**Hand-over after the visit: mobile welding platform for a railway equipment maker**

The customer assembles heavy electrical equipment for trains in one long hall. They want a battery-driven, driverless platform that carries a unit between stations in any direction and welds on it with its own six-axis arm. They want six a year.

**Load and travel**
- 5 t on four feet of at least 100 x 100 mm. Its centre lies up to 1 m ahead of the vehicle's middle, 0.5 m behind it or 125 mm to one side.
- 40 m/min, turning on the spot, over floor joints of 5 mm.
- At most 3.5 x 2.4 m over everything; load deck no higher than 550 mm.
- Own mass at most 3 t: the hall crane lifts 3.2 t.

**Welding**
- 8 kg at the tool flange, wrist reach 1.5 m. Their torches fit ISO 9409-1-50-4-M6; wire comes on 15 kg, 300 mm spools.
- Each station has a 3 x 400 V, 32 A socket. The vehicle must not drive off while plugged in.

**Duty and surroundings**
- 48 V on board, to suit their chargers and spares; two hours' driving per charge.
- Indoors, 5 to 40 °C, with welding fume and grinding dust.
- People walk past. Safety distances follow ISO 13855.
- Hand trucks bump its sides; reckon with 1 kN.
- Their fitters have stands and hand tools. They want to change a wheel's running gear without clearing the deck.

**Cost**
- Parts and material under 130,000 euros each.

**Our side**
We build special vehicles. We have welding, sheet metal, machining, painting and electrical assembly. Regular suppliers do castings, forgings, gears, heat treatment, mouldings, extrusions, printed parts, composites, springs and circuit boards.

---

## What one wheel has to carry

I put axles 2.2 m apart and wheels 1.4 m apart, and estimate the vehicle at 2.4 t. With the load 1 m ahead, the front axle carries 5,000 x 2.1/2.2 + 1,200 = 5,970 kg, or 2,990 kg (29.3 kN) a wheel. With the load 0.5 m behind and 125 mm aside, the worse rear wheel carries 1,818 + 446 + 600 = 2,860 kg.

The 5 mm joint sets the drive. A 250 mm wheel needs a push of 0.29 times its load to climb it: 17 kN for the loaded front axle.

## Going sideways with 5 t

| Option | At the brief's limits | Verdict |
|---|---|---|
| Four wheels with slanted rollers | 60 mm rollers meet the joint sideways: 0.66 x 40.7 kN on the heavier side = 27 kN | Four peak drives give 29 kN less roller losses: no reserve |
| Two steered drives, two castors | 17 kN / 2 x 0.125 m = 1,070 N m a wheel | Above the 900 N m peak |
| Four steered drives | 535 N m a wheel | Chosen |
| Four wheels fixed rigidly in height | On an uneven floor one front wheel can take its whole side, 4,150 kg | Uses up the 4,200 kg tyre, and a driven wheel lifts |
| Front pair on a rocking beam | 2,990 kg a wheel | Chosen: one pin, no springs |

The beam rocks ±1°, so the two front wheels may differ by 24 mm in height. The price is three-point support: the rear pair alone resists roll. With the load 1 m ahead and 125 mm aside, the lighter rear wheel still carries 714 - 446 = 268 kg at rest. A hard start or stop, above all sideways, can lift it, until the beam's end meets the side rail at 1°. Starts and stops, by button too, must be gentle enough to keep that wheel down; the rate has to be worked out from the load's height, and lengthens the scanner fields.

## A wheel module that drops out

A 2.5 kW motor and 50:1 hub reducer give 370 N m rated and 900 N m peak. At 340°/s the wheel runs 44 m/min.

Swivelling on the spot scrubs the 140 mm tyre: 0.6 x 29.3 kN x 0.14/4 = 615 N m. The steering motor gives 2.39 x 70 x 124/24 x 0.8 = 690 N m. At its 1,700 N m peak the teeth carry 11 kN, about 450 MPa at the pinion's root, so the pinion is hardened 42CrMo4.

The fork has one leg, which leaves the other side of the wheel open. Its 124 x 35 mm top sees 29.3 kN x 96.5 mm, or 112 MPa in S355.

Each module hangs from its own 25 mm top plate, which presses up against two bearers. Six M12 screws from below only hold it there. With the vehicle on stands and two plugs parted, it comes out downward. The wheel motor's cable lies on that plate in two turns, winds with the ±120° steering and leaves with the module.

## A deck that takes a foot anywhere in the load zone

Deck height is 461 mm. The sheet is 6 mm aluminium tread plate, and 60 x 40 x 3 joists stand 135 mm apart. The gaps are 80 mm at most, so a 100 mm foot always reaches steel. A stiff one bridges the gap. Under a soft one, as a simple strip, a 5 mm sheet alone would see 1.23 N/mm² x 80² / 8 / 4.17 mm² = 236 MPa, above its yield of about 193. The feet may be soft, so the sheet is 6 mm: 236 x (5/6)² = 164 MPa, for some 16 kg more. A foot of 12.3 kN in the middle of a 560 mm joist gives 1.56 kN m / 6,330 mm³ = 247 MPa at its vent hole, in S355.

The rear wheel bays have only one row of joists, under the lifting frame, so the load's feet stay ahead of them.

## An arm in the middle, carrying its own wire

On the centre line, 490 mm ahead of the middle, the arm's wrist reaches about 650 mm past the bumpers in front and on both sides. At one side it would lose the other. The load's feet must therefore stand clear of the arm's base.

Reach is 345 + 470 + 893 = 1,708 mm. I take the 8 kg to lie 100 mm beyond the flange and 100 mm off its axis. Links of about 17, 18, 7 and 3 kg are estimates.

| Axis | Needed, N m | Rated, N m |
|---|---|---|
| J1 | 85 kg m² x 8.7 rad/s² (150°/s in 0.3 s) = 740 | 900 |
| J2 | 37.2 kg m x 9.81 = 365 | 490 |
| J3 | 16.2 kg m x 9.81 = 159 | 265 |
| J4, J5 | 8 x 9.81 x 0.227 = 18 | 63, 26 |
| J6 | 8 x 9.81 x 0.1 = 8 | 17 |

Motors and reducers with their own bearings are bought; the links are ours. Spool and feeder then ride on the turret, and motor cables pass through hollow joints, away from spatter. A complete bought arm would save development and remains the fallback on cost.

The base stands on a milled steel sole and seat, not on the deck sheet.

## Where the energy comes from

Four 12 V, 240 Ah AGM blocks hold 11.5 kWh. Lithium would be lighter, but mass has room and cost does not, so AGM it is. A 320 A arc at about 30 V takes 9.6 kW and would empty them in little over an hour at best. The welding set therefore runs only from the station socket. The plug itself opens two contacts in the inlet, which hold the wheels' torque off.

Blocks slide out through side hatches. The arm's controller sits in a sealed rear enclosure: 160 m³/h of filtered air carries off 0.5 kW at a 10 K rise.

## Making six a year

No piece may need a costly tool. The castings need only patterns and core boxes.

| Pieces | Material | Process |
|---|---|---|
| Rails, beams, joists, lifting frame | S355 tube | Sawn, welded |
| Bulkheads, bearers, forks | S355 plate | Laser or plasma cut, welded; seats milled afterwards |
| Skirts, hatches, enclosure | S235, 2 mm | Laser-cut, folded, powder coated |
| Deck | Aluminium 5052 | Punched, embossed |
| Arm base, turret | Cast iron | Sand cast, milled |
| Lower arm, elbow, forearm | A356 | Sand cast, milled |
| Turret plate, wrist | 6061-T6 | Milled, turned |
| Ring gear, tool flange | C45 | Hobbed and hardened; turned |
| Rocker pin, bushes | Shaft steel, bronze | Sawn; turned |
| Joint caps, wrist covers | PA12 | Powder printed |

## Building and lifting it

Weld the chassis, mill its seats and paint it. Fit the rocking beam, then the bench-built modules from below, then batteries and electrics. Side deck, enclosure and lifting frame follow. The arm's base goes on next, and two notched deck plates slide round it. Skirts and bumpers come last.

The crane takes two M24 points in front and a lug on the rear frame. At 2.4 t the lug carries 1.15 t; over the full 1.9 m between posts that would bend an 80 x 80 x 4 beam to 192 MPa. At 2.7 t, 216 MPa would leave a factor of 1.6 to yield where lifting asks for 2, so the beam has a 6 mm wall: 161 MPa. A sling that slants forward by over 6° would bring the factor below 2 again, so a spreader that keeps the rear sling upright must come with each vehicle; it isn't drawn yet.

## Check against the brief

| Target | Verdict |
|---|---|
| 5 t, off centre | Tyres met: 2,990 kg on a 4,200 kg tyre. Joists met at 247 MPa under even feet; a stiff unit rocking on two would bring 494 MPa, so a way to level its feet has to be worked out. The deck sheet, at 6 mm, is to be tested under a soft foot. Room for the unit beside arm and welding set is to be tested with its outline. An emergency stop from driving ahead that just keeps the lighter rear wheel down brings each front wheel to 2,990 + 268 = 3,260 kg; to be tested. Missed: that wheel staying down in every start and stop, until their rate is worked out |
| Any direction, 40 m/min, 5 mm joints | Met: 44 m/min; turning on the spot takes 58° of the steering's 120°; 535 of 900 N m, or about 690 in front if the lightly loaded rear wheels grip with only 0.4 |
| 3.5 x 2.4 m | Met: 3,112 x 2,112 mm over bumpers, with the arm turned inward |
| Deck 550 mm | Met: 463 mm over the tread |
| Own mass 3 t | To be weighed: 2.4 t estimated, perhaps 300 kg more |
| 8 kg, 1.5 m, ISO flange, spool | Met: every axis above its need; 1,708 mm; flange 50-4-M6; holder for 15 kg, 300 mm |
| 48 V, two hours | 48 V met. 60 % of 11.5 kWh at about 2.5 kW gives 2.8 h; to be tested |
| No driving while plugged in | Met by the inlet's contacts |
| Dust, 40 °C | Rear enclosure filtered, but 50 °C inside, and the G3 mat lets fine fume through: units rated for both, or a closed cooler, have to be chosen; to be tested. Missed in the open side bays: drives, stop board and the other electronics there need dust-tight housings that shed their heat, whose size and cooling have to be worked out |
| ISO 13855 | 2,142 + 1,182 + 1,600 x 0.5 + 100 = 4,224 mm; field 4.3 m. The 0.5 s stop is to be tested. Scanning only 45 mm up asks for a resolution of 45/15 + 50 = 53 mm at that range, which the scanner's maker has to confirm. Missed for driving: those fields have to be worked out from the gentler stops |
| 1 kN knock | Posts met at 74 MPa; the 2 mm panels between them may dent, to be tested |
| Running gear without clearing the deck | Missed, for want of jacking points. Six screws and two plugs free a module, and the deck stays as it is. But a module weighs over 100 kg, so the fitters need a lifting table besides stands and hand tools; it comes with the vehicle. Jacks and jacking points have to be worked out for the laden 3 + 5 = 8 t at most, which has to rise over 0.3 m plus the table's own height |
| 130,000 euros | Not costed; all parts have to be priced before release. AGM blocks, mains welding, the passive beam and processes without costly tools serve it |

Weak spots: the arm and welding set break up the deck, so we paint the foot positions on it once the unit's outline has been tried. The guidance sensors hang only 30 mm above the floor, the fork legs 25 mm. The arm's safety field takes much of an aisle; the customer has yet to say how much each station can spare.

Open points, not yet in the model that follows:
- Its release waits for the rate of starts and stops, jacking points, side-bay housings, the rear enclosure's cooling and the prices of all parts.
- The jacks can follow; the spreader is needed for the first lift, and a way to level the unit's feet for the first load.

design.py (build123d, millimetres) builds the pieces and their assembly, and ends with product, the parts list, where each made piece names the folder of its shop programs. Its other words: bodies: what moves as one, the first standing still; joins: how the copies of a body hold; joints: a tree, each at 0 in the pose drawn; stops: copies that meet at the end of a range; couples: gears, screws, belts and cables; rolls: how it runs on the floor; cables: drawn only; order: each copy with the way it comes from, and how far; show: about six seconds of the product at work; along: threaded on before the wire is fixed; carries: the load of its use; yearly: how many are made in a year; spec: the ratings, loads, sizes and flows of such a product; drives: what moves each axis; tools: tool points with their payload; tolerances: datums, sizes and fits that matter, by piece. Part 1 of 7:

FILE: design.py
"""Omnidirectional battery platform, 5 t, with a six-axis welding arm."""
import math
from bisect import bisect
from functools import cache
from itertools import accumulate

from build123d import *


# ================================================================ sizes

PITCH = {3: 0.5, 4: 0.7, 5: 0.8, 6: 1, 8: 1.25, 10: 1.5, 12: 1.75, 16: 2, 24: 3}  # ISO 261 coarse
CLEAR = {3: 3.4, 4: 4.5, 5: 5.5, 6: 6.6, 8: 9, 10: 11, 12: 13.5, 16: 17.5}  # ISO 273 medium
HEAD = {3: 5.5, 4: 7, 5: 8.5, 6: 10, 8: 13, 10: 16, 12: 18, 16: 24}  # ISO 4762
SPOT = {4: 8, 6: 11, 8: 15, 10: 18, 12: 20}  # counterbores
CLINCH = {4: (5.4, 7.9, 2), 6: (8.7, 11, 4)}  # self-clinching nuts: shank, body, its height
NYLOC = {3: (5.5, 2.4, 4), 4: (7, 3.2, 5), 5: (8, 4.7, 6.2), 8: (13, 6.8, 9.2)}  # ISO 10511: across flats, hexagon, height
WASHER = {3: (3.2, 7, 0.5), 5: (5.3, 10, 1), 6: (6.4, 12, 1.6), 8: (8.4, 16, 1.6)}  # ISO 7089
CSK_D = 11.2  # ISO 10642 M5
BUTTON_HOLE = 22.5  # IEC 60947-5-1
GROMMET = {"medium": 30, "large": 40, "wide": 60}  # holes for rubber cable bushes
CENTRE = [(0, 0)]


def ring(count, pcd, start=0, about=(0, 0)):
    """Points evenly spaced on a pitch circle."""
    turns = [math.radians(start + 360 * k / count) for k in range(count)]
    return [(about[0] + pcd / 2 * math.cos(a), about[1] + pcd / 2 * math.sin(a)) for a in turns]


def grid(xs, ys):
    return [(x, y) for x in xs for y in ys]


def four(x, y):
    return grid((-x, x), (-y, y))


def polar(r, angle, about=(0, 0)):
    return ring(1, 2 * r, angle, about)[0]


def tan(angle):
    return math.tan(math.radians(angle))


# ---- chassis
HALF_W, HALF_L, CORNER = 1010, 1510, 90
DECK_Z, DECK_T, FOOT_Z = 461, 6, 60
FRAME_Z = DECK_Z - DECK_T
SIDE_HALF, END_HALF = HALF_L - CORNER, HALF_W - CORNER
RAIL = (CORNER, 60, 5)  # width, height, wall
FOOT_RAIL = (40, 40, 5)
MAIN_BEAM, BAY_BEAM, BEAM_X = (100, 300, 6), (100, 60, 5), 330
JOIST, JOIST_PITCH = (60, 40, 3), 135
JOIST_Y, LOAD_JOIST_Y = [k * JOIST_PITCH for k in range(-5, 6)], [(k - 1.5) * JOIST_PITCH for k in range(4)]  # amidships; about the front axle
SEAT_JOIST_Y = 255  # before and behind the arm's seat
RAIL_Z, SILL_Z = FRAME_Z - RAIL[1], FOOT_Z + FOOT_RAIL[1]
WHEEL_X, WHEEL_Y, BAY_HALF, BULKHEAD_T = 700, 1100, 308, 12
MID_HALF = WHEEL_Y - BAY_HALF - BULKHEAD_T
BULKHEAD_HALF = HALF_W - FOOT_RAIL[0]
BULKHEAD_WINDOWS, WINDOW_Z, WINDOW_H, WINDOW_R = ((175, 130), (660, 400)), 225, 170, 40  # middle and width
PIVOT_Z, PIVOT_D, ROCK = 260, 60, 1
KEEPER, KEEPER_PIN, KEEPER_FRAME = (170, 60, 8), grid((-15, 15), [0]), grid((-62, 62), [0])
CHEEK_HALF, CHEEK_T, CHEEK_Y, BOSS_D = 950, 20, 278, 100
CHEEK_TOP = RAIL_Z - CHEEK_HALF * tan(ROCK)
ROCKER_TIE_AT = (300, 315)  # two tubes join the cheeks: x and z
PAD_Z, PAD_T, PAD_IN, PAD_OUT, PAD_GAP = 342, 25, 190, 245, 8  # a module's top plate; the gap at its ends clears the bearers' welds
BEARER, BEARER_SCREWS, BEARER_DOWEL = (60, 2 * PAD_IN, 19), grid([0], (-160, 0, 160)), (0, 80)  # the pad bears up against two of these, and is screwed to them from below
BAY_WALL = {-1: CHEEK_Y, 1: BAY_HALF}  # from a module's axis to the walls that carry its bearers, front and rear
ARM_Y, SEAT, SEAT_RIB, SEAT_BORE = -490, (560, 440, 25), (120, 12), 80
SOLE, SOLE_R, SOLE_SCREWS, SOLE_SPOT = (490, 354, 24), 30, grid((-212, 212), (-130, 0, 130)), 13  # under the arm's base, screwed down from above
SOLE_DOWEL, SOLE_DOWELS, SOLE_Z = (10, 60), [(150, 100), (-150, -100)], FRAME_Z - SOLE[2]  # ISO 2338, through base, sole and seat
SOLE_DOWEL_DEPTH, SEAT_POCKET, SEAT_CLAMPS = (SOLE_DOWEL[1] - SOLE[2]) / 2 + 0.5, (500, 364, 31.5), four(264, 120)  # the holes hold the seat for milling
SEAT_RIB_Y, HARNESS_Z, CLAMP_DROP = 195, 250, 80  # the arm's harness hangs in a clamp on the rear rib
LIFT_AT, LIFT_BLOCK = (765, -822), (60, 50)
POST, POST_HOLE_X, POST_HOLE_Z = (60, 10), 15, 72
WEB_H, WEB_T = 100, 10  # they prop the end bumpers against the bulkheads
TRAY, TRAY_X, TRAY_Z = (550, 2 * MID_HALF, 6), 660, 104
TRAY_LIP, CABLE_TRAY_T, EARTH_AT = 40, 3, (200, 330)
CHANNEL_X = BULKHEAD_HALF + 8  # cable channel behind the side skirts

# ---- skirts, fenders, bumpers
SHEET, BEND_R, SEAM = 2, 2, 2
SKIRT_Z, SKIRT_H, SKIRT_LIP = (RAIL_Z + SILL_Z) / 2, RAIL_Z - SILL_Z - SEAM, 20
WING, WING_SCREW_Z = 45, (POST_HOLE_Z, 8)
END_SEAMS = (WING - END_HALF, -300, 300, END_HALF - WING)
SIDE_SEAMS = (WING - SIDE_HALF, -820, 200, 820, SIDE_HALF - WING)
HANDLE, HANDLE_CUT, HANDLE_Y = (125, 80), (108, 63), 15
END_HANDLE_X, LONG_HANDLE_X, SHORT_HANDLE_X = 160, 290, 185
CHAMFER_HALF = CORNER / math.sqrt(2)
STOP_PLATE, STOP_PLATE_Z, STOP_BUTTON_Y, STOP_SCREWS = (100, 150), 367, 26, four(40, 65)
STOP_WINDOW = (56, 104)
SCANNER_IN, SCANNER_D, SCANNER_Z, SCAN_Z = 46, 80, (58, 125), 45  # axis from both faces; of the 5 m class, it hangs head down, and its beam passes under skirts and bumpers
SCANNER_AT, SCANNER_SCREWS, SCANNER_NOTCH = (HALF_W - SCANNER_IN, HALF_L - SCANNER_IN), grid((-930, -956), [145]), (SCANNER_D + 6, 130)  # width and top of the notch
SWITCH_HOLE, SWITCH_SHAFT = 64, (20, 50)  # the battery isolator's handle in the left hatch; its shaft from the unit's middle and foot
FENDER_Z, END_FENDER, SIDE_FENDER = 425, (320, 910), 2820
FENDER_SECTION = [(0, -24), (6, -24), (9, -22), (10, -18), (10, 18), (9, 22), (6, 24), (0, 24)]
CARRIER_SECTION = [(0, -19.5), (13, -19.5), (13, -12), (10.5, -12), (10.5, -17), (3, -17), (3, 17), (10.5, 17), (10.5, 12), (13, 12), (13, 19.5), (0, 19.5)]
BUMPER_OUT, END_BUMPER, SIDE_BUMPER = 46, 1830, 2790
END_BUMPER_SCREWS, SIDE_BUMPER_SCREWS = (-850, 0, 850), (-1330, -450, 450, 1330)
LIGHT, LIGHT_SCREWS = (1640, 24, 10), grid((-780, 780), [0])
EDGE_CHAMBER, EDGE_CAP, EDGE_PLUG_Z = 29, 5, 200  # the lead leaves through the cap at the edge's trailing end, and is plugged behind the scanner corner
EDGE_PLUG_AT = {"End": (940, 1462), "Side": (936, 1438)}
GUIDE_Z, GUIDE_SCREWS, GUIDE_FACE_Z, GUIDE_H, GUIDE_SLOT = 125, grid((-85, 85), [0]), 30, 25, 10

# ---- deck
DECK_INSET, DECK_REAR = 12, 983
DECK_SCREW_X = 25  # either side of a seam
DECK_ROWS, REAR_ROW, BAY_ROW = (-1300, -600, -330, 60, 700), 230, -200
END_ROW = (-650, 0, 650)
TREAD, TREAD_PITCH = (40, 6, 1.5), 70  # flat top and height of a lug; embossed and coarser than rolled tread plate

# ---- steer-drive module
WHEEL_D, WHEEL_W, RIM_D, BAND_T = 250, 140, 200, 5
AXLE_Z, WHEEL_HALF = WHEEL_D / 2, WHEEL_W / 2
SKIM = 1  # milled off a seat after welding
FORK_Z, FORK_T, FORK_D, LEG_Y, LEG_T, LEG_HALF, LEG_SEAT = 256, 24, 244, WHEEL_HALF + 10, 33, 100, 182  # thicknesses at the milled seats
LEG_TOP_HALF, HUB_FLANGE_Y = 62, LEG_Y - 18
LEG_WELD, LEG_END_WELD, WELD_MARGIN = 12, 6, 2  # MAG fillets along the leg's two faces, laid in turn with the plate clamped flat, and round its ends
LEG_LAND, LOBE_Y = LEG_END_WELD + WELD_MARGIN, LEG_Y + LEG_T + SKIM + LEG_WELD + WELD_MARGIN  # a lobe of the fork plate gives the leg's weld its land
CABLE_SLOT, CABLE_GROOVE, GROOVE_DEPTH, GROOVE_Y = 28, 20, 19, (-30, 150)  # the ring gear is the groove's lid
GROOVE_DRAINS, LEG_CLAMPS = grid([0], (-30, 45, LOBE_Y + 8)), grid((-45, 45), [108])  # they also hold the fork for milling
MODULE, RING_TEETH, PINION_TEETH, GEAR_T, BACKLASH = 2.5, 124, 24, 29, 0.15
GEAR_Z, STEER_OFFSET = FORK_Z + FORK_T, MODULE * (RING_TEETH + PINION_TEETH) / 2
SLEW_D, SLEW_BORE, SLEW_T, SLEW_OUTER, SLEW_INNER = 295, 160, 32, ring(8, 270), ring(8, 184, 22.5)
PAD_PILOT, PAD_RECESS, PAD_BORE, PAD_SPOT = SLEW_D + 0.15, 2, 164, 10.5  # the recess centres the slewing bearing within 0.1
SLEW_Z, SLEW_SEAT_Z, PAD_TOP = GEAR_Z + GEAR_T, PAD_Z + PAD_RECESS, PAD_Z + PAD_T
HUB_SCREWS, RIM_SCREWS, RIM_WEB = ring(4, 160), ring(6, 95), (2 - WHEEL_HALF, 20 - WHEEL_HALF)
RIM_SEAT = (RIM_D + 0.1) / 2  # the tyre's steel band is pressed on against a shoulder, with retaining compound
RIM_PROFILE = [(25, RIM_WEB[0]), (84, RIM_WEB[0]), (90, -WHEEL_HALF - 4), (103, -WHEEL_HALF - 4), (104, -WHEEL_HALF - 3), (104, -WHEEL_HALF), (RIM_SEAT, -WHEEL_HALF), (RIM_SEAT, WHEEL_HALF - 4),
               (99, WHEEL_HALF), (94, WHEEL_HALF), (93, WHEEL_HALF - 1), (93, HUB_FLANGE_Y - 3), (86, HUB_FLANGE_Y - 10), (86, RIM_WEB[1]), (25.5, RIM_WEB[1]), (25, RIM_WEB[1] - 0.5)]
STEER_BRACKET_T, STEER_BRACKET_Z, STEER_FLANGE, STEER_FLANGE_T = 15, 262, 115, 10
STEER_SCREWS, STEER_PILOT, STEER_SHAFT = ring(4, 130, 45), 110, 32
PILLAR_X, PILLAR_D, PILLAR_SPIGOT = 88, 40, (20, 5)  # the spigots, in H7 bores of pad and bracket, set the centre distance of the gears
PILLAR_AT, PILLAR_Z = grid((-PILLAR_X, PILLAR_X), [0]), STEER_BRACKET_Z + STEER_BRACKET_T
STEER_BRACKET_OUTLINE = [(-PILLAR_X, 0, 22), (-48, -55, 15), (48, -55, 15), (PILLAR_X, 0, 22), (48, 48, 12), (-48, 48, 12)]
KEY, PINION_HUB, PINION_WASHER = (10, 3.3), (50, 41), (45, 4)  # key DIN 6885, 10 x 8 x 40
WHEEL_RATIO, STEER_RANGE = 50, 120
HORN, LIMIT_D, LIMIT_TOP = (12, 215), 18, 10  # a horn either side of the cable slot damps a limit switch 2 degrees past the swing
LIMIT_AT = [polar(200, 90 + side * (STEER_RANGE + 10)) for side in (-1, 1)]
WHEEL_CABLE_D, SPIRAL_R, SPIRAL_TURNS = 18, (172, 92), 2  # the wheel motor's cable lies on the pad like a clock spring, which the steering winds and unwinds
CLAMP_REACH, WHEEL_CLAMP_Y, WHEEL_CABLE_R = 22, 100, 3 * WHEEL_CABLE_D + 0.5
BAY_ENTRY, ENTRY_Z, RISER_X = (490, 752), {-1: 195, 1: 250}, 450  # the cable comes through the bulkhead, parts at a plug that is screwed to it, and rises to the pad
MODULE_PLUG, MODULE_PLUG_AT, MODULE_PLUG_ANGLE, SOCKET_X, SOCKET_SCREWS = (42, 65), (52, 18), 13, 425, grid([0], (-12, 12))  # inboard of the pad's way down

# ---- servo motors: frame, length, pilot, shaft, shaft length, bolt circle, thread. Standard flanges; the shafts are the short ones ordered for reducers
WHEEL_SERVO = (130, 165, 110, 22, 55, 145, 8)
J1_SERVO = (176, 190, 114.3, 24, 35, 200, 12)
J2_SERVO = (130, 255, 110, 22, 45, 145, 8)
J3_SERVO = (80, 122, 70, 16, 38, 90, 5)
WRIST_SERVO = (40, 88, 30, 8, 28, 46, 3)
J5_SERVO = (40, 100, 30, 8, 28, 46, 3)
MOTOR_RIB = (6, 3, 14)  # grooves along the flats of the J1 motor: width, depth, pitch
SOCKET_FRAME, OUTLET = 100, (0.6, 0.52, 0.62)  # smaller motors have a flying lead; its outlet, as shares of frame and length
SHAFT_END = {24: (8, 19, 4, 20), 22: (8, 19, 4, 20), 16: (5, 12.5, 3, 12), 8: (3, 9, 1.5, 8)}  # by shaft: DIN 332 D thread, its depth, web under the head, screw length

# ---- hollow reducers: flange, its thickness, body, depth, output height, output face, input, input end, bore
J2_REDUCER = (185, 20, 148, 55, 40, 130, 50, 98, 38)
J3_REDUCER = (150, 15, 120, 30, 35, 100, 42, 52, 30)
J4_REDUCER = (115, 9, 90, 27.5, 21, 76, 42, 33.5, 29)
J5_REDUCER = (95, 8, 74, 25.5, 19, 62, 34, 31.5, 21)
J1_CASE_SCREWS, J1_OUT_SCREWS = ring(8, 248, 22.5), ring(6, 130)
J2_CASE_SCREWS, J2_OUT_SCREWS = ring(8, 168, 22.5), ring(6, 90)
J3_CASE_SCREWS, J3_OUT_SCREWS = ring(8, 135, 22.5), ring(6, 76)
J4_CASE_SCREWS, J4_OUT_SCREWS = ring(12, 102), ring(12, 57)
J5_CASE_SCREWS, J5_OUT_SCREWS = ring(12, 84, 15), ring(8, 46, 22.5)
J6_CASE_SCREWS, J6_OUT_SCREWS = ring(4, 70, 45), ring(6, 22, 30)
J1_SPIGOT, J1_DOWELS, WRIST_DOWEL, J5_DOWELS, J6_DOWELS = (120, 4), [(100, 0)], (4, 5), ring(2, 46, 90), [(-19, 0)]
# Guide tubes, bonded into the slow link, keep the cables off the reducers' fast input shafts: diameter, wall, length
GUIDES, GUIDE_PLAY = {"J2": (35, 1.5, 167), "J3": (28, 1, 115), "J4": (16, 1, 157), "J5": (18, 1, 66)}, 0.05
GUIDE_SEAT = {axis: size[0] + GUIDE_PLAY for axis, size in GUIDES.items()}

# ---- toothed belts: pitch, width, motor teeth, reducer teeth, length
J2_BELT, J3_BELT, J5_BELT = (8, 30, 24, 48, 712), (5, 20, 24, 48, 475), (3, 9, 32, 48, 330)
SLACK, SLIDE = 4, {3: 4.5, 5: 7, 8: 11}  # a belt's motor slides in an oversize pilot bore and screw holes, to tension it


def centres(belt):
    """Distance between the two pulleys of a belt."""
    pitch, _, small, large, length = belt
    free, step = length - pitch * (small + large) / 2, pitch * (large - small) / (2 * math.pi)
    return (free + math.sqrt(free ** 2 - 8 * step ** 2)) / 4


# ---- arm: x ahead, y up and z to its right in turret, lower arm, elbow and wrist
HEADING, LOWER_ANGLE, FORE_ANGLE, WRIST_ANGLE = 78, -28, 49.5, -45
SHOULDER, LOWER_L, FORE_OFFSET, FORE_L = (345, 480), 470, 70, 890
DRAFT = 1.2
BASE, BASE_H, BASE_R, BASE_WELL, BASE_FLOOR, BASE_SCREWS = 354, 165, 70, (306, 128), (40, 60), four(135, 135)
BASE_SEAT, J1_BORE, J1_MOTOR_AT, J1_PINION = 190, 70, (-58, -82), 32
BASE_FOOT, BASE_SEAM_Z, BASE_STEP, BASE_FLAT = -DECK_T, 105, 3.5, 174
BASE_COVER, BASE_COVER_Z, BASE_COVER_SCREWS = (210, 74), 65, four(97, 29)
# The axes' zeros: a pin passes through the holes of J1 and J5, two drilled dots line up at the others
J1_ZERO_AT, J1_ZERO_HEADING, J5_ZERO_AT, J5_ZERO_D, DOT = (115, 150), 90, polar(51.5, 20), 3.02, (2.8, 2)
DRAIN, BASE_DRAINS, TURRET_VENTS = 6.6, ring(8, 250), [(-100, 250), (-30, 250), (60, 250), (-100, 370), (40, 400), (125, 440)]  # they also clamp the casting for milling
DOWEL, J2_DOWELS, J3_DOWELS = 6, ring(2, 90, 90), ring(2, 76, 90)
DIAMOND = (0.8, 30)  # the relieved pins that clock the reducers: width as a share of the diameter, angle of the flanks
PLATE_Z, PLATE_T = 168, 30
PLATE_OUTLINE = [(-128, -152, 36), (12, -152, 36), (0, 0, 170), (115, 115, 45), (-115, 115, 45)]
PLATE_CABLE, FOOT_CABLE, FOOT_SCREWS = (0, 28), 49, [(-90, 45), (90, 45), (-75, 118), (75, 118)]
FOOT_DOWEL, FOOT_DOWELS, DOWEL_DEPTH = (10, 30), grid((-105, 105), [82]), 15.5  # ISO 2338
PLATE_CABLE_D, FOOT_CABLE_D, PLATE_GEAR_D, PLATE_PILOT_DEPTH = 64, 56, 44, 9
TURRET_FOOT = PLATE_Z + PLATE_T
J2_BELT_ANGLE = 232
J2_MOTOR_AT = polar(centres(J2_BELT), J2_BELT_ANGLE, SHOULDER)
TURRET_OUTLINE = [(-130, 228, 35), (110, 228, 35), (*J2_MOTOR_AT, 103), (*SHOULDER, 108), (40, 650, -200), (-125, 415, 60)]
TURRET_ROOM = [(-128, 244, 22), (108, 244, 22), (*J2_MOTOR_AT, 85), (*SHOULDER, 94), (40, 650, -214), (-125, 415, 46)]
TURRET_FACE, TURRET_PARTING, TURRET_RIM, TURRET_WALL, TURRET_EDGE, PAD_RISE = -10, -34, -140, 10, 16, 3
J2_HUB, J2_HUB_Z, J2_SEAT_Z, J2_BELT_Z, J2_PAD, TURRET_PAD = 209, 80, 45, -40, 168, 26
TURRET_COVER_SCREWS = [polar(r - 7, a, c) for c, r, a in (((-130, 228), 35, 180), (J2_MOTOR_AT, 103, 290), (SHOULDER, 108, 350), (SHOULDER, 108, 90), ((40, 650), -200, 95), ((-125, 415), 60, 135))] + [(0, 210)]
TURRET_GLAND, TURRET_GLAND_D = (92, 325), GROMMET["large"]
BOOM, BOOM_SPAN, BOOM_Y, BOOM_SCREWS = (50, 40), (-520, -40), 430, (-135, -75)
FEEDER_SCREWS, FEED_MOTOR_AT, HOLDER_SCREWS = (-402, -200), (-208, 442), (-505, -480)
FEEDER_X, WIRE_LINE, FEEDER_INLET = (-388, -215), (524, 28), 36  # the wire runs straight through the feed unit
SPOOL_AT, SPOOL_TILT, SPOOL_YAW, SPOOL_D = (-486, 342, -160), 48, -14, 345
WIRE_D, WIRE_COIL, CONDUIT_D, CONDUIT_LEAD = 1.2, (138, -54), 8, 120  # radius and middle of the coil; the conduit's one bend has its corner this far before the inlet
SPOOL_DISH, SPOOL_SEAM = (260, 2), (-30, -27, 2)  # the lid's sunk face: diameter, depth; its seam: from, to, depth
SPOOL_NOZZLE = (16, 84, 118)  # on the coil's tangent: diameter, from, to
JUNCTION_AT, JUNCTION_ANGLE, JUNCTION_SCREWS = (105, 526), 30, [(70, 425), (180, 470)]
COUPLING_SCREWS = (-258, -232)
COVER_T = 4
LEAD_HEIGHT, TURRET_LEAD_AT, ELBOW_LEAD_AT = 46, SHOULDER, (0, 0)  # swivel eyes for the torch lead, on the axes of J2 and J3
TURRET_LEAD_ANGLE, ELBOW_LEAD_ANGLE, LEAD_R = -70, 68, 150  # from level; the least bend that the wire feeds through

LOWER_Z, LOWER_WALL, LOWER_MID, PILOT = 82, 8, 112, 3
LOWER_ROWS = [(x, -half, half, z0, z1, 4, LOWER_MID) for x, half, z0, z1 in (
    (-109, 109, 60, 160), (10, 109, 60, 160), (90, 101, 66, 160), (220, 80, 72, 158), (350, 71, 74, 156), (460, 82, 72, 154), (552, 82, 72, 154))]
LOWER_ENDS = dict(start=(109, "z"), end=(82, "z"))
# hubs: x, end face, diameter, room, opening, cap, cap seat
SHOULDER_HUB, ELBOW_HUB = (0, 0, 208, 180, 114, 150, 164), (LOWER_L, -20, 156, 128, 96, 130, 158)
HUB_FLOOR, CAP_RISE = 18, 14

J3_MOTOR_AT = (-centres(J3_BELT), 0)
NOSE_X, NOSE_D, NOSE_BORE, NOSE_PILOT, NOSE_SCREWS = 150, 170, 90, 112, ring(4, 155, 45)
ELBOW_OUTLINE = [(*J3_MOTOR_AT, 68), (0, 0, 92), (123, 12, 32), (123, 128, 32)]
ELBOW_ROOM = [(*J3_MOTOR_AT, 55), (0, 0, 79), (114, 14, 21), (114, 126, 21)]
ELBOW_FACE, ELBOW_RIM, ELBOW_WALL, ELBOW_EDGE = 14, -80, 10, 8
J3_HUB, J3_HUB_Z, J3_SEAT_Z, J3_BELT_Z = 171, 60, 30, -12
ELBOW_COVER_SCREWS = [polar(r - 6.5, a, c) for c, r, a in ((J3_MOTOR_AT, 68, 120), (J3_MOTOR_AT, 68, 240), ((0, 0), 92, 280), ((123, 12), 32, 305), ((123, 128), 32, 100))]
CUP_D, CUP_L, CUP_SCREWS, CUP_CABLE = 116, 130, grid([0], (-48, 48)), (-44, 0)
CUP_CABLE_D = 20  # passes the plug of the motor's lead
INSERT = (5, 8)  # hole and length of an M4 heat-set insert

J4_L, J4_FLANGE, STATOR_D, ROTOR_SEAT, J4_SHAFT_D, J4_SHAFT_BORE, J4_WEB_Z = 120, 12, 85, 51, 25, 18, 46
STACK = (66, 79)  # the laminations of the frameless motor
J4_BEARING_Z, SPRING_Z, WAVE_SPRING = 51, 49, (36.6, 31, 0.4, 2.2)  # the bearing floats in its seat on a wave spring: outside, inside, sheet, height
J4_BEARING, J4_BALLS = (37, 7), (31, 3.5)  # 6805: outside and width; pitch circle and size of the balls
J4_HOUSING_PROFILE = [(52, -2.5), (55.4, -2.5), (55.95, -2), (55.95, 0), (84.5, 0), (85, 0.5), (85, J4_FLANGE - 1), (84, J4_FLANGE), (70, J4_FLANGE), (66, 119), (65, J4_L),
                      (45.5, J4_L), (45, 119.5), (45, 91), (43, 91), (STATOR_D / 2, 90.5), (STATOR_D / 2, STACK[0]), (41.3, STACK[0]), (41.3, 58), (19, 58), (18.51, 57.5), (18.51, SPRING_Z), (17, SPRING_Z), (17, J4_WEB_Z), (52, J4_WEB_Z)]
J4_SHAFT_PROFILE = [(9, 5), (11.5, 5), (12, 5.5), (12, 49), (12.506, 50), (12.506, 58), (14.2, 58), (14.2, 62), (25, 62), (25.48, 62.5), (25.48, 79), (28, 79), (28, 86.5), (14.48, 86.5), (14.48, 101.5), (14, 102), (9, 102)]
BRAKE_SCREWS, ROLL_EARTH = ring(3, 62, 60), polar(42, 25)
FORE_X = NOSE_X + J4_L + 2
ADAPTER_WEB = 19
ADAPTER_PROFILE = [(GUIDE_SEAT["J4"] / 2, PILOT), (38.05, PILOT), (38.05, 0), (59.5, 0), (59.95, 0.5), (59.95, 23), (59, 24), (36, 24), (36, ADAPTER_WEB), (GUIDE_SEAT["J4"] / 2, ADAPTER_WEB)]
ADAPTER_Z = 16  # from the root of the forearm
FORE_TUBE_L, FORE_ROOT_D, FORE_TIP_D, FORE_ROOT_BORE, FORE_TIP_BORE, FORE_WALL = 428, 134, 92, 120, 78, 6
FORE_ROOT_SCREW_Z, FORE_TIP_SCREW_Z = 29, FORE_TUBE_L - 11
PLUG_L, PLUG_SPIGOT, PLUG_SHOULDER, PLUG_FLAT, PLUG_SCREWS, PLUG_CABLE_X = 55, 20, 4, -30, grid((14, 42), (-22, 22)), 28
PLUG_DOWEL, PLUG_DOWELS = (6, 16), grid([28], (-26, 26))  # ISO 2338
PLUG_PROFILE = [(18, -PLUG_SPIGOT), (38.4, -PLUG_SPIGOT), (38.97, -19.4), (38.97, 0), (45.5, 0), (46, 0.5), (46, 51), (42, PLUG_L), (18, PLUG_L)]
PLUG_X = FORE_X + FORE_TUBE_L - FORE_L  # from the wrist centre
WRIST_ARM_Z, WRIST_ARM_T, J5_MOTOR_Z, J5_POCKET, J5_BELT_Z = -55, 20, -65, 44, -87
WRIST_ARM_OUTLINE = [(PLUG_X + 17, -26, 12), (0, 0, 56), (PLUG_X + 17, 26, 12)]
J5_MOTOR_AT = (-centres(J5_BELT), 0)
HOOD_SCREWS, WRIST_LEAD_Z = grid([J5_MOTOR_AT[0]], (-33, 33)), -103
WRIST_COVER_H, WRIST_COVER_SCREWS = 38, [(-70, -39), (-70, 39), (49, 0)]
CAN_D, CAN_BORE, CAN_SPAN, CAN_FLAT, CAN_SEAT = 92, 56, (-45, 60), -36, -29
CAN_PROFILE = [(0, -45), (40, -45), (46, -39), (46, 58), (44, 60), (28.5, 60), (28, 59.5), (28, -40), (0, -40)]
FLANGE_Z, FLANGE_T, FLANGE_WEB, TOOL_SCREWS, TOOL_DOWEL = 86, 18, 7.5, ring(4, 50, 45), [(25, 0)]  # the recess is 6.5 deep above the screw heads
FLANGE_PROFILE = [(6, 0), (31, 0), (31.5, 0.5), (31.5, FLANGE_T - 0.5), (31, FLANGE_T), (16.25, FLANGE_T), (15.75, FLANGE_T - 0.5), (15.75, FLANGE_WEB), (6, FLANGE_WEB)]  # ISO 9409-1-50-4-M6
TORCH_TIP_Z, TORCH_LEAN, TORCH_BEND, TORCH_NOZZLE, TORCH_NECK, TORCH_BODY = 330, 23, 22, 125, 70, 110  # the tip lies on the axis of J6

# ---- lifting frame, plinth, enclosure, boxes
YELLOW, YELLOW_Y, YELLOW_X, YELLOW_TOP, YELLOW_SHOULDER, LOW_RAIL_Z, MID_POST_X = (80, 80, 4), 900, 950, 1290, 1110, 690, 575
VEE_HALF, VEE_Z, BRACE_Y, BRACE_ANGLE, FRAME_HEIGHT = 162, 1110, 265, 42, 1400
BRACE_VENT = (12.5, 790)  # plugged after painting: diameter, distance from the foot
FOOT_PLATE, FOOT_PLATE_X, FOOT_BOLT_X, FOOT_BOLT_Y, FOOT_PAD = (160, 10), 915, 860, 55, (120, 20)
STAND_Z = DECK_Z + FOOT_PLATE[1]
PLINTH, PLINTH_Y = (50, 100, 5), 985
PLINTH_COVER, PLINTH_COVER_Z, PLINTH_COVER_SCREWS, PLINTH_VENT = (72, 56), 12, grid((-27, 27), [0]), 20  # it shuts the plinth's welding vent
LID_Z, LID_SCREW_X, LID_SCREW_IN, LID_CABLE = FRAME_Z + PLINTH[1] + DECK_T, (-860, 860), 6, grid((-50, 50), [1180]) + grid((-50, 50), [1290])
CABINET_HALF, CABINET_Y, CABINET_H, CABINET_FOOT = 750, (1000, 1450), 605, 32
CABINET_MID, CABINET_DEEP = sum(CABINET_Y) / 2, CABINET_Y[1] - CABINET_Y[0]
CABINET_FEET = grid((-CABINET_HALF - 18, CABINET_HALF + 18), (1070, 1425))
PANEL_LIP, PANEL_SCREW_Z, GRIP_CUT, PANEL_KNOBS = 24, 220, (90, 26), grid((-177, 177), [-95])
INLET_AT, INLET_CUT, INLET_SCREWS = (-200, 135), 50, four(30, 30)  # mains inlet for welding and charging
INLET_PILOT = (0, 16, -47)  # the terminals of two contacts that the plug opens before its pins touch
BOTTLE_AT, BOTTLE_D, BOTTLE_SCREWS = (-900, 1160), 140, grid([0], (-100, 100))  # shielding gas
SWITCH_BOX, SWITCH_BOX_AT, SWITCH_BOX_SCREWS = (115, 320, 455), (1245, 848), four(180, 120)
TALL_BOX, TALL_BOX_AT = (130, 430, 260), (505, 845)  # width, height, depth; x and z of its middle
WIDE_BOX, WIDE_BOX_AT = (310, 460, 260), (-511, 990)
BOX_BOLT_X, BOX_BOLT_Z, RAIL_BOLT_X, STATION_BOLT_Z = 22, (800, 1000), 465, 1060  # either side of a mid post's middle; on the low rail
HEAVY = (*YELLOW[:2], 6)  # the tubes that are tapped, and the beam that carries the lifting lug
BOX_SCREW_Y, TOWER_Z, BOX_CABLE_Z = 150, -200, -100
TOWER_D, TOWER_FOOT, TOWER_LENS, TOWER_CAP = 70, 20, 50, 20
THUMB_SCREWS, BOX_GRIP_AT, BOX_GRIP_CUT, GAUGE_AT = grid([0], (-15, 130)), (-198, 205), (50, 14), (-84, 155, 22)
TERMINAL, TERMINAL_WAYS = (24, 5.2, 30), 16  # on a 15 rail, IEC 60715: two groups of so many ways, one for each 24 V supply, with a partition between
DISPLAY_AT, DISPLAY_CUT, KNOBS_AT = (78, 147), (68, 28), [(-13, 147), (-73, 147)]
STATION_AT, STATION_SCREWS = (600, 690), grid((-35, 35), [-56])
WELDER_AT, WELDER_SCREWS = (-594, 340), four(180, 297)
SOCKET_BOX_AT, SOCKET_BOX_SCREWS = (-262, -480), grid([0], (-78, 78))
COIL_AT, COIL_R = (-765, -480), 230
PENDANT_AT, PENDANT = (585, -485), (210, 320, 56)
DECK_GLANDS = [(505, 755), (-700, 735)]

# ---- two axial fans in the enclosure
FAN_S = 120  # side of the square frame
FAN_T = 38  # depth of the frame
FAN_P = 105  # pitch of the four screw holes
FAN_HOLE = 4.3  # screw hole
FAN_FL = 5  # thickness of each of the two flanges
FAN_BORE = 115.6  # air duct's inner diameter
FAN_HUB = 54  # rotor hub's diameter
FAN_BLADES = 5  # blades
FAN_ARMS = 4  # struts that hold the motor
FAN_ARM = 4.5  # depth of the struts
FAN_WIRE = 1.6  # lead's outer diameter
FAN_AT, FAN_SCREWS = grid([0], (-80, 80)), four(FAN_P / 2, FAN_P / 2)
GUARD_SLOT, GUARD_PITCH, GUARD_ROWS = 3.8, 6, 17  # the wall guards the blades while the mat is out; ISO 13857: a slot of 4 at most, 2 or more from them
FILTER, FILTER_RIM, FILTER_MAT, FILTER_SCREWS = (160, 300, 40), (20, 4), (15, 27), four(90, 160)  # one louvred filter over both fans
LOUVRE_PITCH, PANEL_SEAL, SEAL_SQUEEZE = 12, (6, 8, 4), 1  # the seal round each panel: width, depth behind the lip, grip on it

# ---- electrics: length, width, height and place
BATTERY, BATTERY_X, BATTERY_Y = (518, 274, 242), 640, (-590, -312)  # poles toward the hatch
BATTERY_MID, BATTERY_PITCH, POLE, POLE_AT = sum(BATTERY_Y) / 2, BATTERY_Y[1] - BATTERY_Y[0], (18, 18), grid([BATTERY[0] / 2 - 40], (-90, 90))
BATTERY_STOP, BATTERY_STOP_Y = (400, 125, 6), [BATTERY_MID + k * BATTERY_PITCH for k in (-1, 0, 1)]  # before, between and behind the blocks, 2 clear of them
TAB, TAB_X, TAB_PLAY = 60, (-140, 140), 0.4  # a stop's tabs are welded from below, so that no bead stands in a block's way
CHOCK, CHOCK_X, CHOCK_SCREWS = (36, 500, 12), 913, grid([0], (-200, 200))
# Each strap is a lever: hooked under a ledge on the main beam and drawn down by the nut on its tie rod, it presses a rubber pad on the lid with 1 kN, and follows 3 up or down
LEDGE, STRAP, STRAP_SPAN, STRAP_SLEEVE = (30, 500, 10), (40, 12), (-258, 279), (100, 255, 1)  # the sleeve insulates it between the poles: from, to, wall
STRAP_PAD, STRAP_SQUEEZE, TIE_ROD, TIE_ROD_X = (50, STRAP[0], 10), 1, (8, 280), 907
STRAP_Z, TIE_RODS = BATTERY[2] + STRAP_PAD[2] - STRAP_SQUEEZE, [(TIE_ROD_X - CHOCK_X, y - BATTERY_MID) for y in BATTERY_Y]
RIGHT_BAY = {"Servo drive": ((220, 150, 70), [(0, 470), (0, 650)]), "Vehicle controller": ((240, 160, 55), [(0, 270)]),
             "Converter": ((160, 100, 60), [(-100, 100)]), "Safety controller": ((180, 100, 80), [(125, 100)])}
LEFT_BAY = {"Servo drive": RIGHT_BAY["Servo drive"], "Charger": ((240, 180, 95), [(0, 260)]), "Bus bar": ((320, 60, 45), [(0, 100)]),
            "Contactor": ((140, 60, 80), [(0, 10)]), "Fuse isolator": ((140, 70, 75), [(-165, -75)])}
ISOLATOR, (ISOLATOR_AT,) = LEFT_BAY["Fuse isolator"]
CABINET_UNITS = {"Arm controller": ((480, 360, 420), -380), "Inverter": ((340, 340, 220), 330), "Breaker panel": ((130, 260, 200), 650)}
BOARD, BOARD_T, BOARD_Y, BOARD_HOLES, BOARD_POST, HEADER_H = (160, 100), 1.6, -45, four(75, 45) + grid([0], (-27, 27)), 10, 9
STOPS, EDGES = ("front stop", "pendant stop", "rear stop"), ("right edge", "front edge", "rear edge", "left edge")
PLUGS = dict(zip(("left edge", "rear edge", "front edge", "right edge", "rear reset", "front reset"), grid(range(-50, 51, 20), [-40])))
PLUGS |= dict(zip(("supply", "rear stop", "pendant stop", "front stop", "front key", "rear key"), grid(range(-50, 51, 20), [40])))
PLUGS |= {"front scanner": (-25, -13), "rear scanner": (25, -13), "fields": (-5, 13), "inputs": (50, 13)}


def lugs(size):
    """The two fixing holes of a boxed unit."""
    return grid((-size[0] / 2 - 12, size[0] / 2 + 12), [0])


def shifted(points, x, y):
    return [(u + x, v + y) for u, v in points]


def input_screws(reducer):
    """Six M3 in the end of a reducer's hollow input shaft."""
    return ring(6, (reducer[6] + reducer[8]) / 2)


def motor_screws(servo, about=(0, 0), angle=0):
    return ring(4, servo[5], 45 + angle, about)


# ================================================================ features

HERE, FLIP = Location(), Rot(180, 0, 0)
UPRIGHT = Rot(90, 0, 0)  # x stays, y stands up, z looks to -y
ALONG_X = Rot(0, 90, 0)  # z looks along x


def rod(d, z0, z1, at=CENTRE, on=HERE, mode=Mode.ADD):
    with Locations([on * Pos(x, y, (z0 + z1) / 2) for x, y in at]):
        Cylinder(d / 2, abs(z1 - z0), mode=mode)


def bore(d, z0, z1, at=CENTRE, on=HERE):
    rod(d, z0, z1, at, on, Mode.SUBTRACT)


def tap(m, z0, z1, at=CENTRE, on=HERE):
    """A blind thread from z0 to z1, drilled two pitches deeper."""
    bore(m, z0, z1, at, on)
    bore(round((m - PITCH[m]) * 20) / 20, z1, z1 + math.copysign(2 * PITCH[m], z1 - z0), at, on)


def zero_dot(r, z, angle, on=HERE):
    bore(DOT[0], r - DOT[1], r + 2, on=on * Rot(0, 0, angle) * Pos(0, 0, z) * ALONG_X)


def countersink(z, at, on=HERE):
    with Locations([on * Pos(x, y, z - CSK_D / 4) for x, y in at]):
        Cone(0, CSK_D / 2, CSK_D / 2, mode=Mode.SUBTRACT)


def boss(d, z0, z1, at=(0, 0), mode=Mode.ADD):
    """A round of diameter d at z0 that narrows toward z1 by the draft."""
    with Locations(Pos(*at, (z0 + z1) / 2) * (HERE if z1 > z0 else FLIP)):
        Cone(d / 2, d / 2 - abs(z1 - z0) * tan(DRAFT), abs(z1 - z0), mode=mode)


def prism(face, z0, z1, on=HERE, mode=Mode.ADD, taper=0):
    extrude(on * Pos(0, 0, z0) * face, amount=abs(z1 - z0), dir=(on.z_axis.direction * math.copysign(1, z1 - z0)), taper=taper, mode=mode)


def pad(length, width, r=0, at=(0, 0)):
    """A rectangle with corner radius r, as a face."""
    with BuildSketch() as sketch:
        with Locations(at):
            RectangleRounded(length, width, r) if r else Rectangle(length, width)
    return sketch.face()


def shape(points, r=0):
    """A polygon with corner radius r, as a face."""
    face = Face(Wire.make_polygon([(x, y, 0) for x, y in points]))
    face = face if face.normal_at().Z > 0 else Face(Wire.make_polygon([(x, y, 0) for x, y in points[::-1]]))
    return face.fillet_2d(r, face.vertices()) if r else face


def block(x0, x1, y0, y1, z0, z1, r=0, on=HERE, mode=Mode.ADD):
    prism(pad(abs(x1 - x0), abs(y1 - y0), r, ((x0 + x1) / 2, (y0 + y1) / 2)), z0, z1, on, mode)


def window(size, z0, z1, at=(0, 0), r=2, on=HERE):
    prism(pad(*size, r, at), z0, z1, on, Mode.SUBTRACT)


def turned(profile, on=HERE, mode=Mode.ADD):
    """Revolves (radius, z) points about z."""
    revolve(on * UPRIGHT * shape(profile), on.z_axis, mode=mode)


def wrapped(circles, grow=0):
    """The outline that runs anticlockwise round circles (x, y, r); a negative r is a hollow."""
    circles = [(x, y, r + grow) for x, y, r in circles]
    ways = [math.degrees(math.atan2(b[1] - a[1], b[0] - a[0]) - math.acos((a[2] - b[2]) / math.dist(a[:2], b[:2])))
            for a, b in zip(circles, circles[1:] + circles[:1])]
    edges = []
    for k, (x, y, r) in enumerate(circles):
        sweep = (ways[k] - ways[k - 1]) % 360 - (360 if r < 0 else 0)
        arc = [polar(r, ways[k - 1] + sweep * part, (x, y)) for part in (0, 0.5, 1)]
        after = circles[(k + 1) % len(circles)]
        edges += [Edge.make_three_point_arc(*arc), Edge.make_line(arc[2], polar(after[2], ways[k], after[:2]))]
    return Face(Wire(edges))


def strip(points, t, r=BEND_R):
    """The section of a sheet folded at points, which lie on its right-hand face."""
    points = [Vector(p) for p in points]
    ways = [(b - a).normalized() for a, b in zip(points, points[1:])]
    ways = [ways[0], *ways, ways[-1]]
    left = [p + Vector(-(a + b).Y, (a + b).X) * (t / (1 + a.dot(b))) for p, a, b in zip(points, ways, ways[1:])]
    face = shape([(p.X, p.Y) for p in points + left[::-1]])
    for k in range(1, len(points) - 1):
        outer, inner = (points[k], left[k]) if ways[k].cross(ways[k + 1]).Z > 0 else (left[k], points[k])
        for corner, radius in ((outer, r + t), (inner, r)):
            face = face.fillet_2d(radius, [face.vertices().sort_by_distance(corner)[0]])
    return face


def folded(length, width, t, lips, inset=0, r=BEND_R):
    """A sheet with its face on z = 0 and lips (+x, +y, -x, -y) folded down; lips that stop inset short of the corners get reliefs."""
    east, north, west, south = (r + t if lip and not inset else 0 for lip in lips)
    x0, x1, y0, y1 = west - length / 2, length / 2 - east, south - width / 2, width / 2 - north
    block(x0, x1, y0, y1, -t, 0)
    for k, (lip, reach, a, b) in enumerate(zip(lips, (length / 2, width / 2) * 2, (y0, -x1, -y1, x0), (y1, -x0, -y0, x1))):
        if lip:
            side = Rot(0, 0, 90 * k)
            if inset:
                block(reach - r - t, reach, a + inset, b - inset, -t, 0, on=side, mode=Mode.SUBTRACT)
                for end in (a + inset - t / 2, b - inset + t / 2):
                    block(reach - r - 2 * t, reach, end - t / 2, end + t / 2, -t, 0, on=side, mode=Mode.SUBTRACT)
            prism(strip([(reach, -lip), (reach, 0), (reach - r - 2 * t, 0)], t, r), inset - b, -a - inset, side * UPRIGHT)


def tube(section, x0, x1, start=0, end=0):
    """Hollow section along x, with its ends mitred in plan."""
    w, h, wall = section
    prism(pad(h, w, 2 * wall) - pad(h - 2 * wall, w - 2 * wall, wall), x0 - w, x1 + w, ALONG_X)
    prism(shape([(x0 - w * tan(start), -w), (x1 - w * tan(end), -w), (x1 + w * tan(end), w), (x0 + w * tan(start), w)]), -h, h, mode=Mode.INTERSECT)


def spur(teeth):
    """Involute teeth of 20 degrees, the first on +x."""
    pitch_r = MODULE * teeth / 2
    base, root, tip = pitch_r * math.cos(math.radians(20)), pitch_r - 1.25 * MODULE, pitch_r + MODULE
    involute = lambda r: math.degrees(math.sqrt(max(r * r / base ** 2 - 1, 0)) - math.acos(min(base / r, 1)))
    half = lambda r: math.degrees((math.pi * MODULE / 2 - BACKLASH) / (2 * pitch_r)) + involute(pitch_r) - involute(r)
    edges = []
    for k in range(teeth):
        rising, falling = ([polar(r, 360 * k / teeth + side * half(r)) for r in (root, pitch_r, tip)] for side in (-1, 1))
        edges += [Edge.make_three_point_arc(*rising), Edge.make_line(rising[2], falling[2]), Edge.make_three_point_arc(*falling[::-1]),
                  Edge.make_line(falling[0], polar(root, 360 * (k + 1) / teeth - half(root)))]
    return Face(Wire(edges))


def keyed(d, z0, z1, mode=Mode.ADD, play=0):
    """A shaft end with its parallel key, or the bore for it."""
    width = 6 if d > 15 else 2
    rod(d, z0, z1, mode=mode)
    block(0, d / 2 + width * 0.4 + 4 * play, -width / 2 - play, width / 2 + play, z0, z1, mode=mode)


def section(x, y0, y1, z0, z1, n, mid, slope, side):
    """The outline across X at x: y0 to y1 wide at height mid, z0 to z1 high. n: 2 an ellipse, 3 full, 6 nearly square; (above, below) if they differ. Both halves lean in from mid by slope, the draft."""
    y, half, edges = (y0 + y1) / 2, (y1 - y0) / 2, []
    for high, power in zip((z1 - mid, z0 - mid), n if isinstance(n, tuple) else (n, n)):
        if abs(high) < 1e-6:
            edges.append(Edge.make_line((x, y1, mid), (x, y0, mid)))
            continue
        lean = min(slope * abs(high), 0.6 * half)
        turns = [k * math.pi / 400 for k in range(401)]
        rise = [abs(math.sin(t)) ** (2 / power) if 0 < k < 400 else 0 for k, t in enumerate(turns)]
        fine = [Vector(x, y + (half - lean * r) * math.copysign(abs(math.cos(t)) ** (2 / power), math.cos(t)), mid + high * r) for t, r in zip(turns, rise)]
        run = [0, *accumulate((b - a).length for a, b in zip(fine, fine[1:]))]
        spots = [(bisect(run, s := run[-1] * k / 12) - 1, s) for k in range(1, 12)]
        points = [fine[0], *(fine[i] + (fine[i + 1] - fine[i]) * ((s - run[i]) / (run[i + 1] - run[i])) for i, s in spots), fine[-1]]
        ways = [Vector(0, -lean, way * high).normalized() * (run[-1] / 12) for way in (1, -1)]
        edges.append(Edge.make_spline(points, ways, parameters=list(range(13)), scale=False))
    return Wire([edges[side < 0], Edge.make_line((x, y0, mid), (x, y1, mid))] if side else edges)


def rounded(s, depth, how):
    """Rows that close the end s over depth: a "dome", a barrel about "y" or "z" (which narrows at its tip, for draft), or "flat" with an edge of that radius."""
    x, y0, y1, z0, z1, n, mid = s
    y, out = (y0 + y1) / 2, []
    for f in (0.12, 0.2, 0.3, 0.4, 0.5, 0.6, 0.7, 0.8, 0.87, 0.93, 0.97, 0.99, 1):
        fy, fz = {"dome": (f, f), "y": (1, f), "z": (f, 1 - (1 - f) ** 4 * 1.3), "flat": (1, 1)}[how]
        edge = abs(depth) * (1 - f) * (how == "flat")
        out.append((x + depth * (1 - math.sqrt(1 - f * f)), y + (y0 - y) * fy + edge, y + (y1 - y) * fy - edge, mid + (z0 - mid) * fz + edge, mid + (z1 - mid) * fz - edge, n, mid))
    return out


def even(rows):
    """Rows at even steps, on curves that pass through the given ones and never overshoot them: a loft through uneven sections bulges."""
    flat = [(*r[:5], *(r[5] if isinstance(r[5], tuple) else (r[5], r[5])), r[6]) for r in rows]
    steps = [math.hypot(b[0] - a[0], max(abs(v - u) for u, v in zip(a[1:5], b[1:5]))) for a, b in zip(flat, flat[1:])]
    rates = [[(v - u) / h for u, v in zip(a, b)] for a, b, h in zip(flat, flat[1:], steps)]
    slopes = [rates[0], *([2 * p * q / (p + q) if p * q > 0 else 0 for p, q in zip(a, b)] for a, b in zip(rates, rates[1:])), rates[-1]]
    out, count = [], min(max(round(sum(steps) / 15), 20), 40)
    for i in range(count):
        s, k = i * sum(steps) / (count - 1), 0
        while k < len(steps) - 1 and s > steps[k]:
            s, k = s - steps[k], k + 1
        t, h = s / steps[k], steps[k]
        r = [(1 + 2 * t) * (1 - t) ** 2 * a + t * (1 - t) ** 2 * h * p + t * t * (3 - 2 * t) * b + t * t * (t - 1) * h * q for a, b, p, q in zip(flat[k], flat[k + 1], slopes[k], slopes[k + 1])]
        out.append((*r[:5], (r[5], r[6]), r[7]))
    return out


def laid(rows, wall, start, end, past):
    rows = [(*r[:5], r[5] if len(r) > 5 else 2.5, r[6] if len(r) > 6 else (r[3] + r[4]) / 2) for r in rows]
    if wall:
        slope = lambda k, i: (rows[min(k + 1, len(rows) - 1)][i] - rows[max(k - 1, 0)][i]) / (rows[min(k + 1, len(rows) - 1)][0] - rows[max(k - 1, 0)][0])
        rows = [(r[0], *(r[i] + wall * math.hypot(1, slope(k, i)) * (1 if i % 2 else -1) for i in range(1, 5)), *r[5:]) for k, r in enumerate(rows)]
    for way, how in ((1, start), (-1, end)):
        first, rest = (rows[0], rows[1:]) if way > 0 else (rows[-1], rows[-2::-1])
        first = (first[0] + way * (wall if how else -past * bool(wall)), *first[1:])
        rows = ((rounded(first, way * max(how[0] - wall, 1), how[1]) if how else [first]) + rest)[::way]
    return even(rows)

def body(rows, wall=0.0, start=None, end=None, side=0, past=1.0, draft=1.5, at=Plane.XY):
    """A smooth solid along X through rows (x, y0, y1, z0, z1, n, mid); n and mid may be left off; mid = z0 (a flat bottom) is for solid bodies with square or dome ends only.
    start, end: (depth, "dome", "y", "z" or "flat") closes that end inside the first or last x, round or with an edge radius, and the next row lies further in than depth; None cuts it square and leaves it open.
    With wall: the room inside, which runs past an open end. side: 1 or -1 gives only what lies above or below mid; a room then reaches 1 past it, so that a half shell is the one less the other. at: where X, Y and Z lie."""
    rows = [(*r[:6], r[6] - side * bool(wall)) for r in laid(rows, wall, start, end, past)]
    near = [(rows[max(k - 1, 0)], rows[min(k + 1, len(rows) - 1)]) for k in range(len(rows))]
    steep = [min(math.hypot(1, max(abs(b[1] - a[1]), abs(b[2] - a[2])) / (b[0] - a[0])), 4) for a, b in near]
    return Solid.make_loft([at * section(*r, math.tan(math.radians(draft)) * s, side) for r, s in zip(rows, steep)])


# ================================================================ chassis

def make_side_rail():
    with BuildPart() as part:
        tube(RAIL, -SIDE_HALF, SIDE_HALF)
        bore(5, 0, RAIL[1], grid(DECK_ROWS, [0]))
    return part.part


def make_end_rail():
    with BuildPart() as part:
        tube(RAIL, -END_HALF, END_HALF)
        bore(5, 0, RAIL[1], grid(END_ROW, [0]))
    return part.part


def make_side_foot_rail():
    with BuildPart() as part:
        tube(FOOT_RAIL, -SIDE_HALF, SIDE_HALF)
        bore(5, 0, FOOT_RAIL[0], grid(SIDE_BUMPER_SCREWS, [0]), UPRIGHT)
    return part.part


def make_end_foot_rail():
    with BuildPart() as part:
        tube(FOOT_RAIL, -END_HALF, END_HALF)
        bore(5, 0, FOOT_RAIL[0], grid(END_BUMPER_SCREWS, [0]), UPRIGHT)
        bore(5, 0, -FOOT_RAIL[1], LIGHT_SCREWS)
    return part.part


def make_main_beam():
    with BuildPart() as part:
        tube(MAIN_BEAM, -MID_HALF, MID_HALF)
        bore(5, 0, MAIN_BEAM[1], grid((*DECK_ROWS[1:], REAR_ROW), (-DECK_SCREW_X, DECK_SCREW_X)))
        bore(10.5, 0, -MAIN_BEAM[1])  # vent
    return part.part


def make_bay_beam():
    with BuildPart() as part:
        tube(BAY_BEAM, -BAY_HALF, BAY_HALF)
        bore(5, 0, BAY_BEAM[1], grid([BAY_ROW], (-DECK_SCREW_X, DECK_SCREW_X)))
        bore(10.5, 0, -BAY_BEAM[1])  # vent
    return part.part


def joist(length):
    with BuildPart() as part:
        tube(JOIST, -length / 2, length / 2)
        bore(4.5, 0, -JOIST[1])  # vent
    return part.part


BEAM_IN, BEAM_OUT, RAIL_IN = BEAM_X - MAIN_BEAM[0] / 2, BEAM_X + MAIN_BEAM[0] / 2, HALF_W - RAIL[0]


def make_side_joist():
    return joist(RAIL_IN - BEAM_OUT)


def make_short_joist():
    """From the beam to a foot pad of the lifting frame."""
    return joist(RAIL_IN - FOOT_PAD[0] - BEAM_OUT)


def make_middle_joist():
    return joist(2 * BEAM_IN)


def make_bulkhead():
    half = [(BULKHEAD_HALF, FOOT_Z), (BULKHEAD_HALF, RAIL_Z), (END_HALF, RAIL_Z), (END_HALF, FRAME_Z)]
    with BuildPart() as part:
        prism(shape(half + [(-x, z) for x, z in half[::-1]]), 0, BULKHEAD_T)
        for x, width in BULKHEAD_WINDOWS:
            for side in (-1, 1):
                window((width, WINDOW_H), 0, BULKHEAD_T, (side * x, WINDOW_Z), WINDOW_R)
        bore(PIVOT_D + 0.3, 0, BULKHEAD_T, [(0, PIVOT_Z)])
        bore(10, 0, BULKHEAD_T, shifted(KEEPER_FRAME, 0, PIVOT_Z))
        bore(6, 0, BULKHEAD_T, shifted(GUIDE_SCREWS, 0, GUIDE_Z) + SCANNER_SCREWS)
        bore(6, 0, BULKHEAD_T, [p for at in grid((-SOCKET_X, SOCKET_X), ENTRY_Z.values()) for p in shifted(SOCKET_SCREWS, *at)])
    return part.part


def make_bumper_web():
    post, rail, wall = SHEET + POST[1], FOOT_RAIL[0], RAIL[0]
    with BuildPart() as part:
        prism(shape([(rail, 0), (wall, 0), (wall, WEB_H), (post, WEB_H), (post, FOOT_RAIL[1]), (rail, FOOT_RAIL[1])]), -WEB_T / 2, WEB_T / 2)
    return part.part


def make_skirt_post():
    with BuildPart() as part:
        prism(pad(POST[0], RAIL_Z - SILL_Z), -POST[1], 0)
        bore(6, -POST[1], 0, four(POST_HOLE_X, POST_HOLE_Z))
    return part.part


def make_corner_post():
    with BuildPart() as part:
        add(make_skirt_post())
        bore(6, -POST[1], 0, grid((-POST_HOLE_X, POST_HOLE_X), WING_SCREW_Z[1:]))
    return part.part


def seat_blank():
    with BuildPart() as part:
        prism(pad(*SEAT[:2]), SKIM - SEAT[2], SKIM)
        bore(SEAT_BORE, -SEAT[2], SKIM)
        bore(HEAD[16] + 6, -SEAT[2], SKIM, BASE_SCREWS)
    return part.part


def make_arm_seat():
    with BuildPart() as part:
        add(seat_blank())
        window(SEAT_POCKET[:2], 0, SKIM, r=SEAT_POCKET[2])
        bore(CLEAR[6], -SEAT[2], SKIM, SEAT_CLAMPS)
        bore(12, -SEAT[2], 0, SOLE_SCREWS)
        bore(SOLE_DOWEL[0] + 0.02, -SOLE_DOWEL_DEPTH, 0, SOLE_DOWELS)
    return part.part
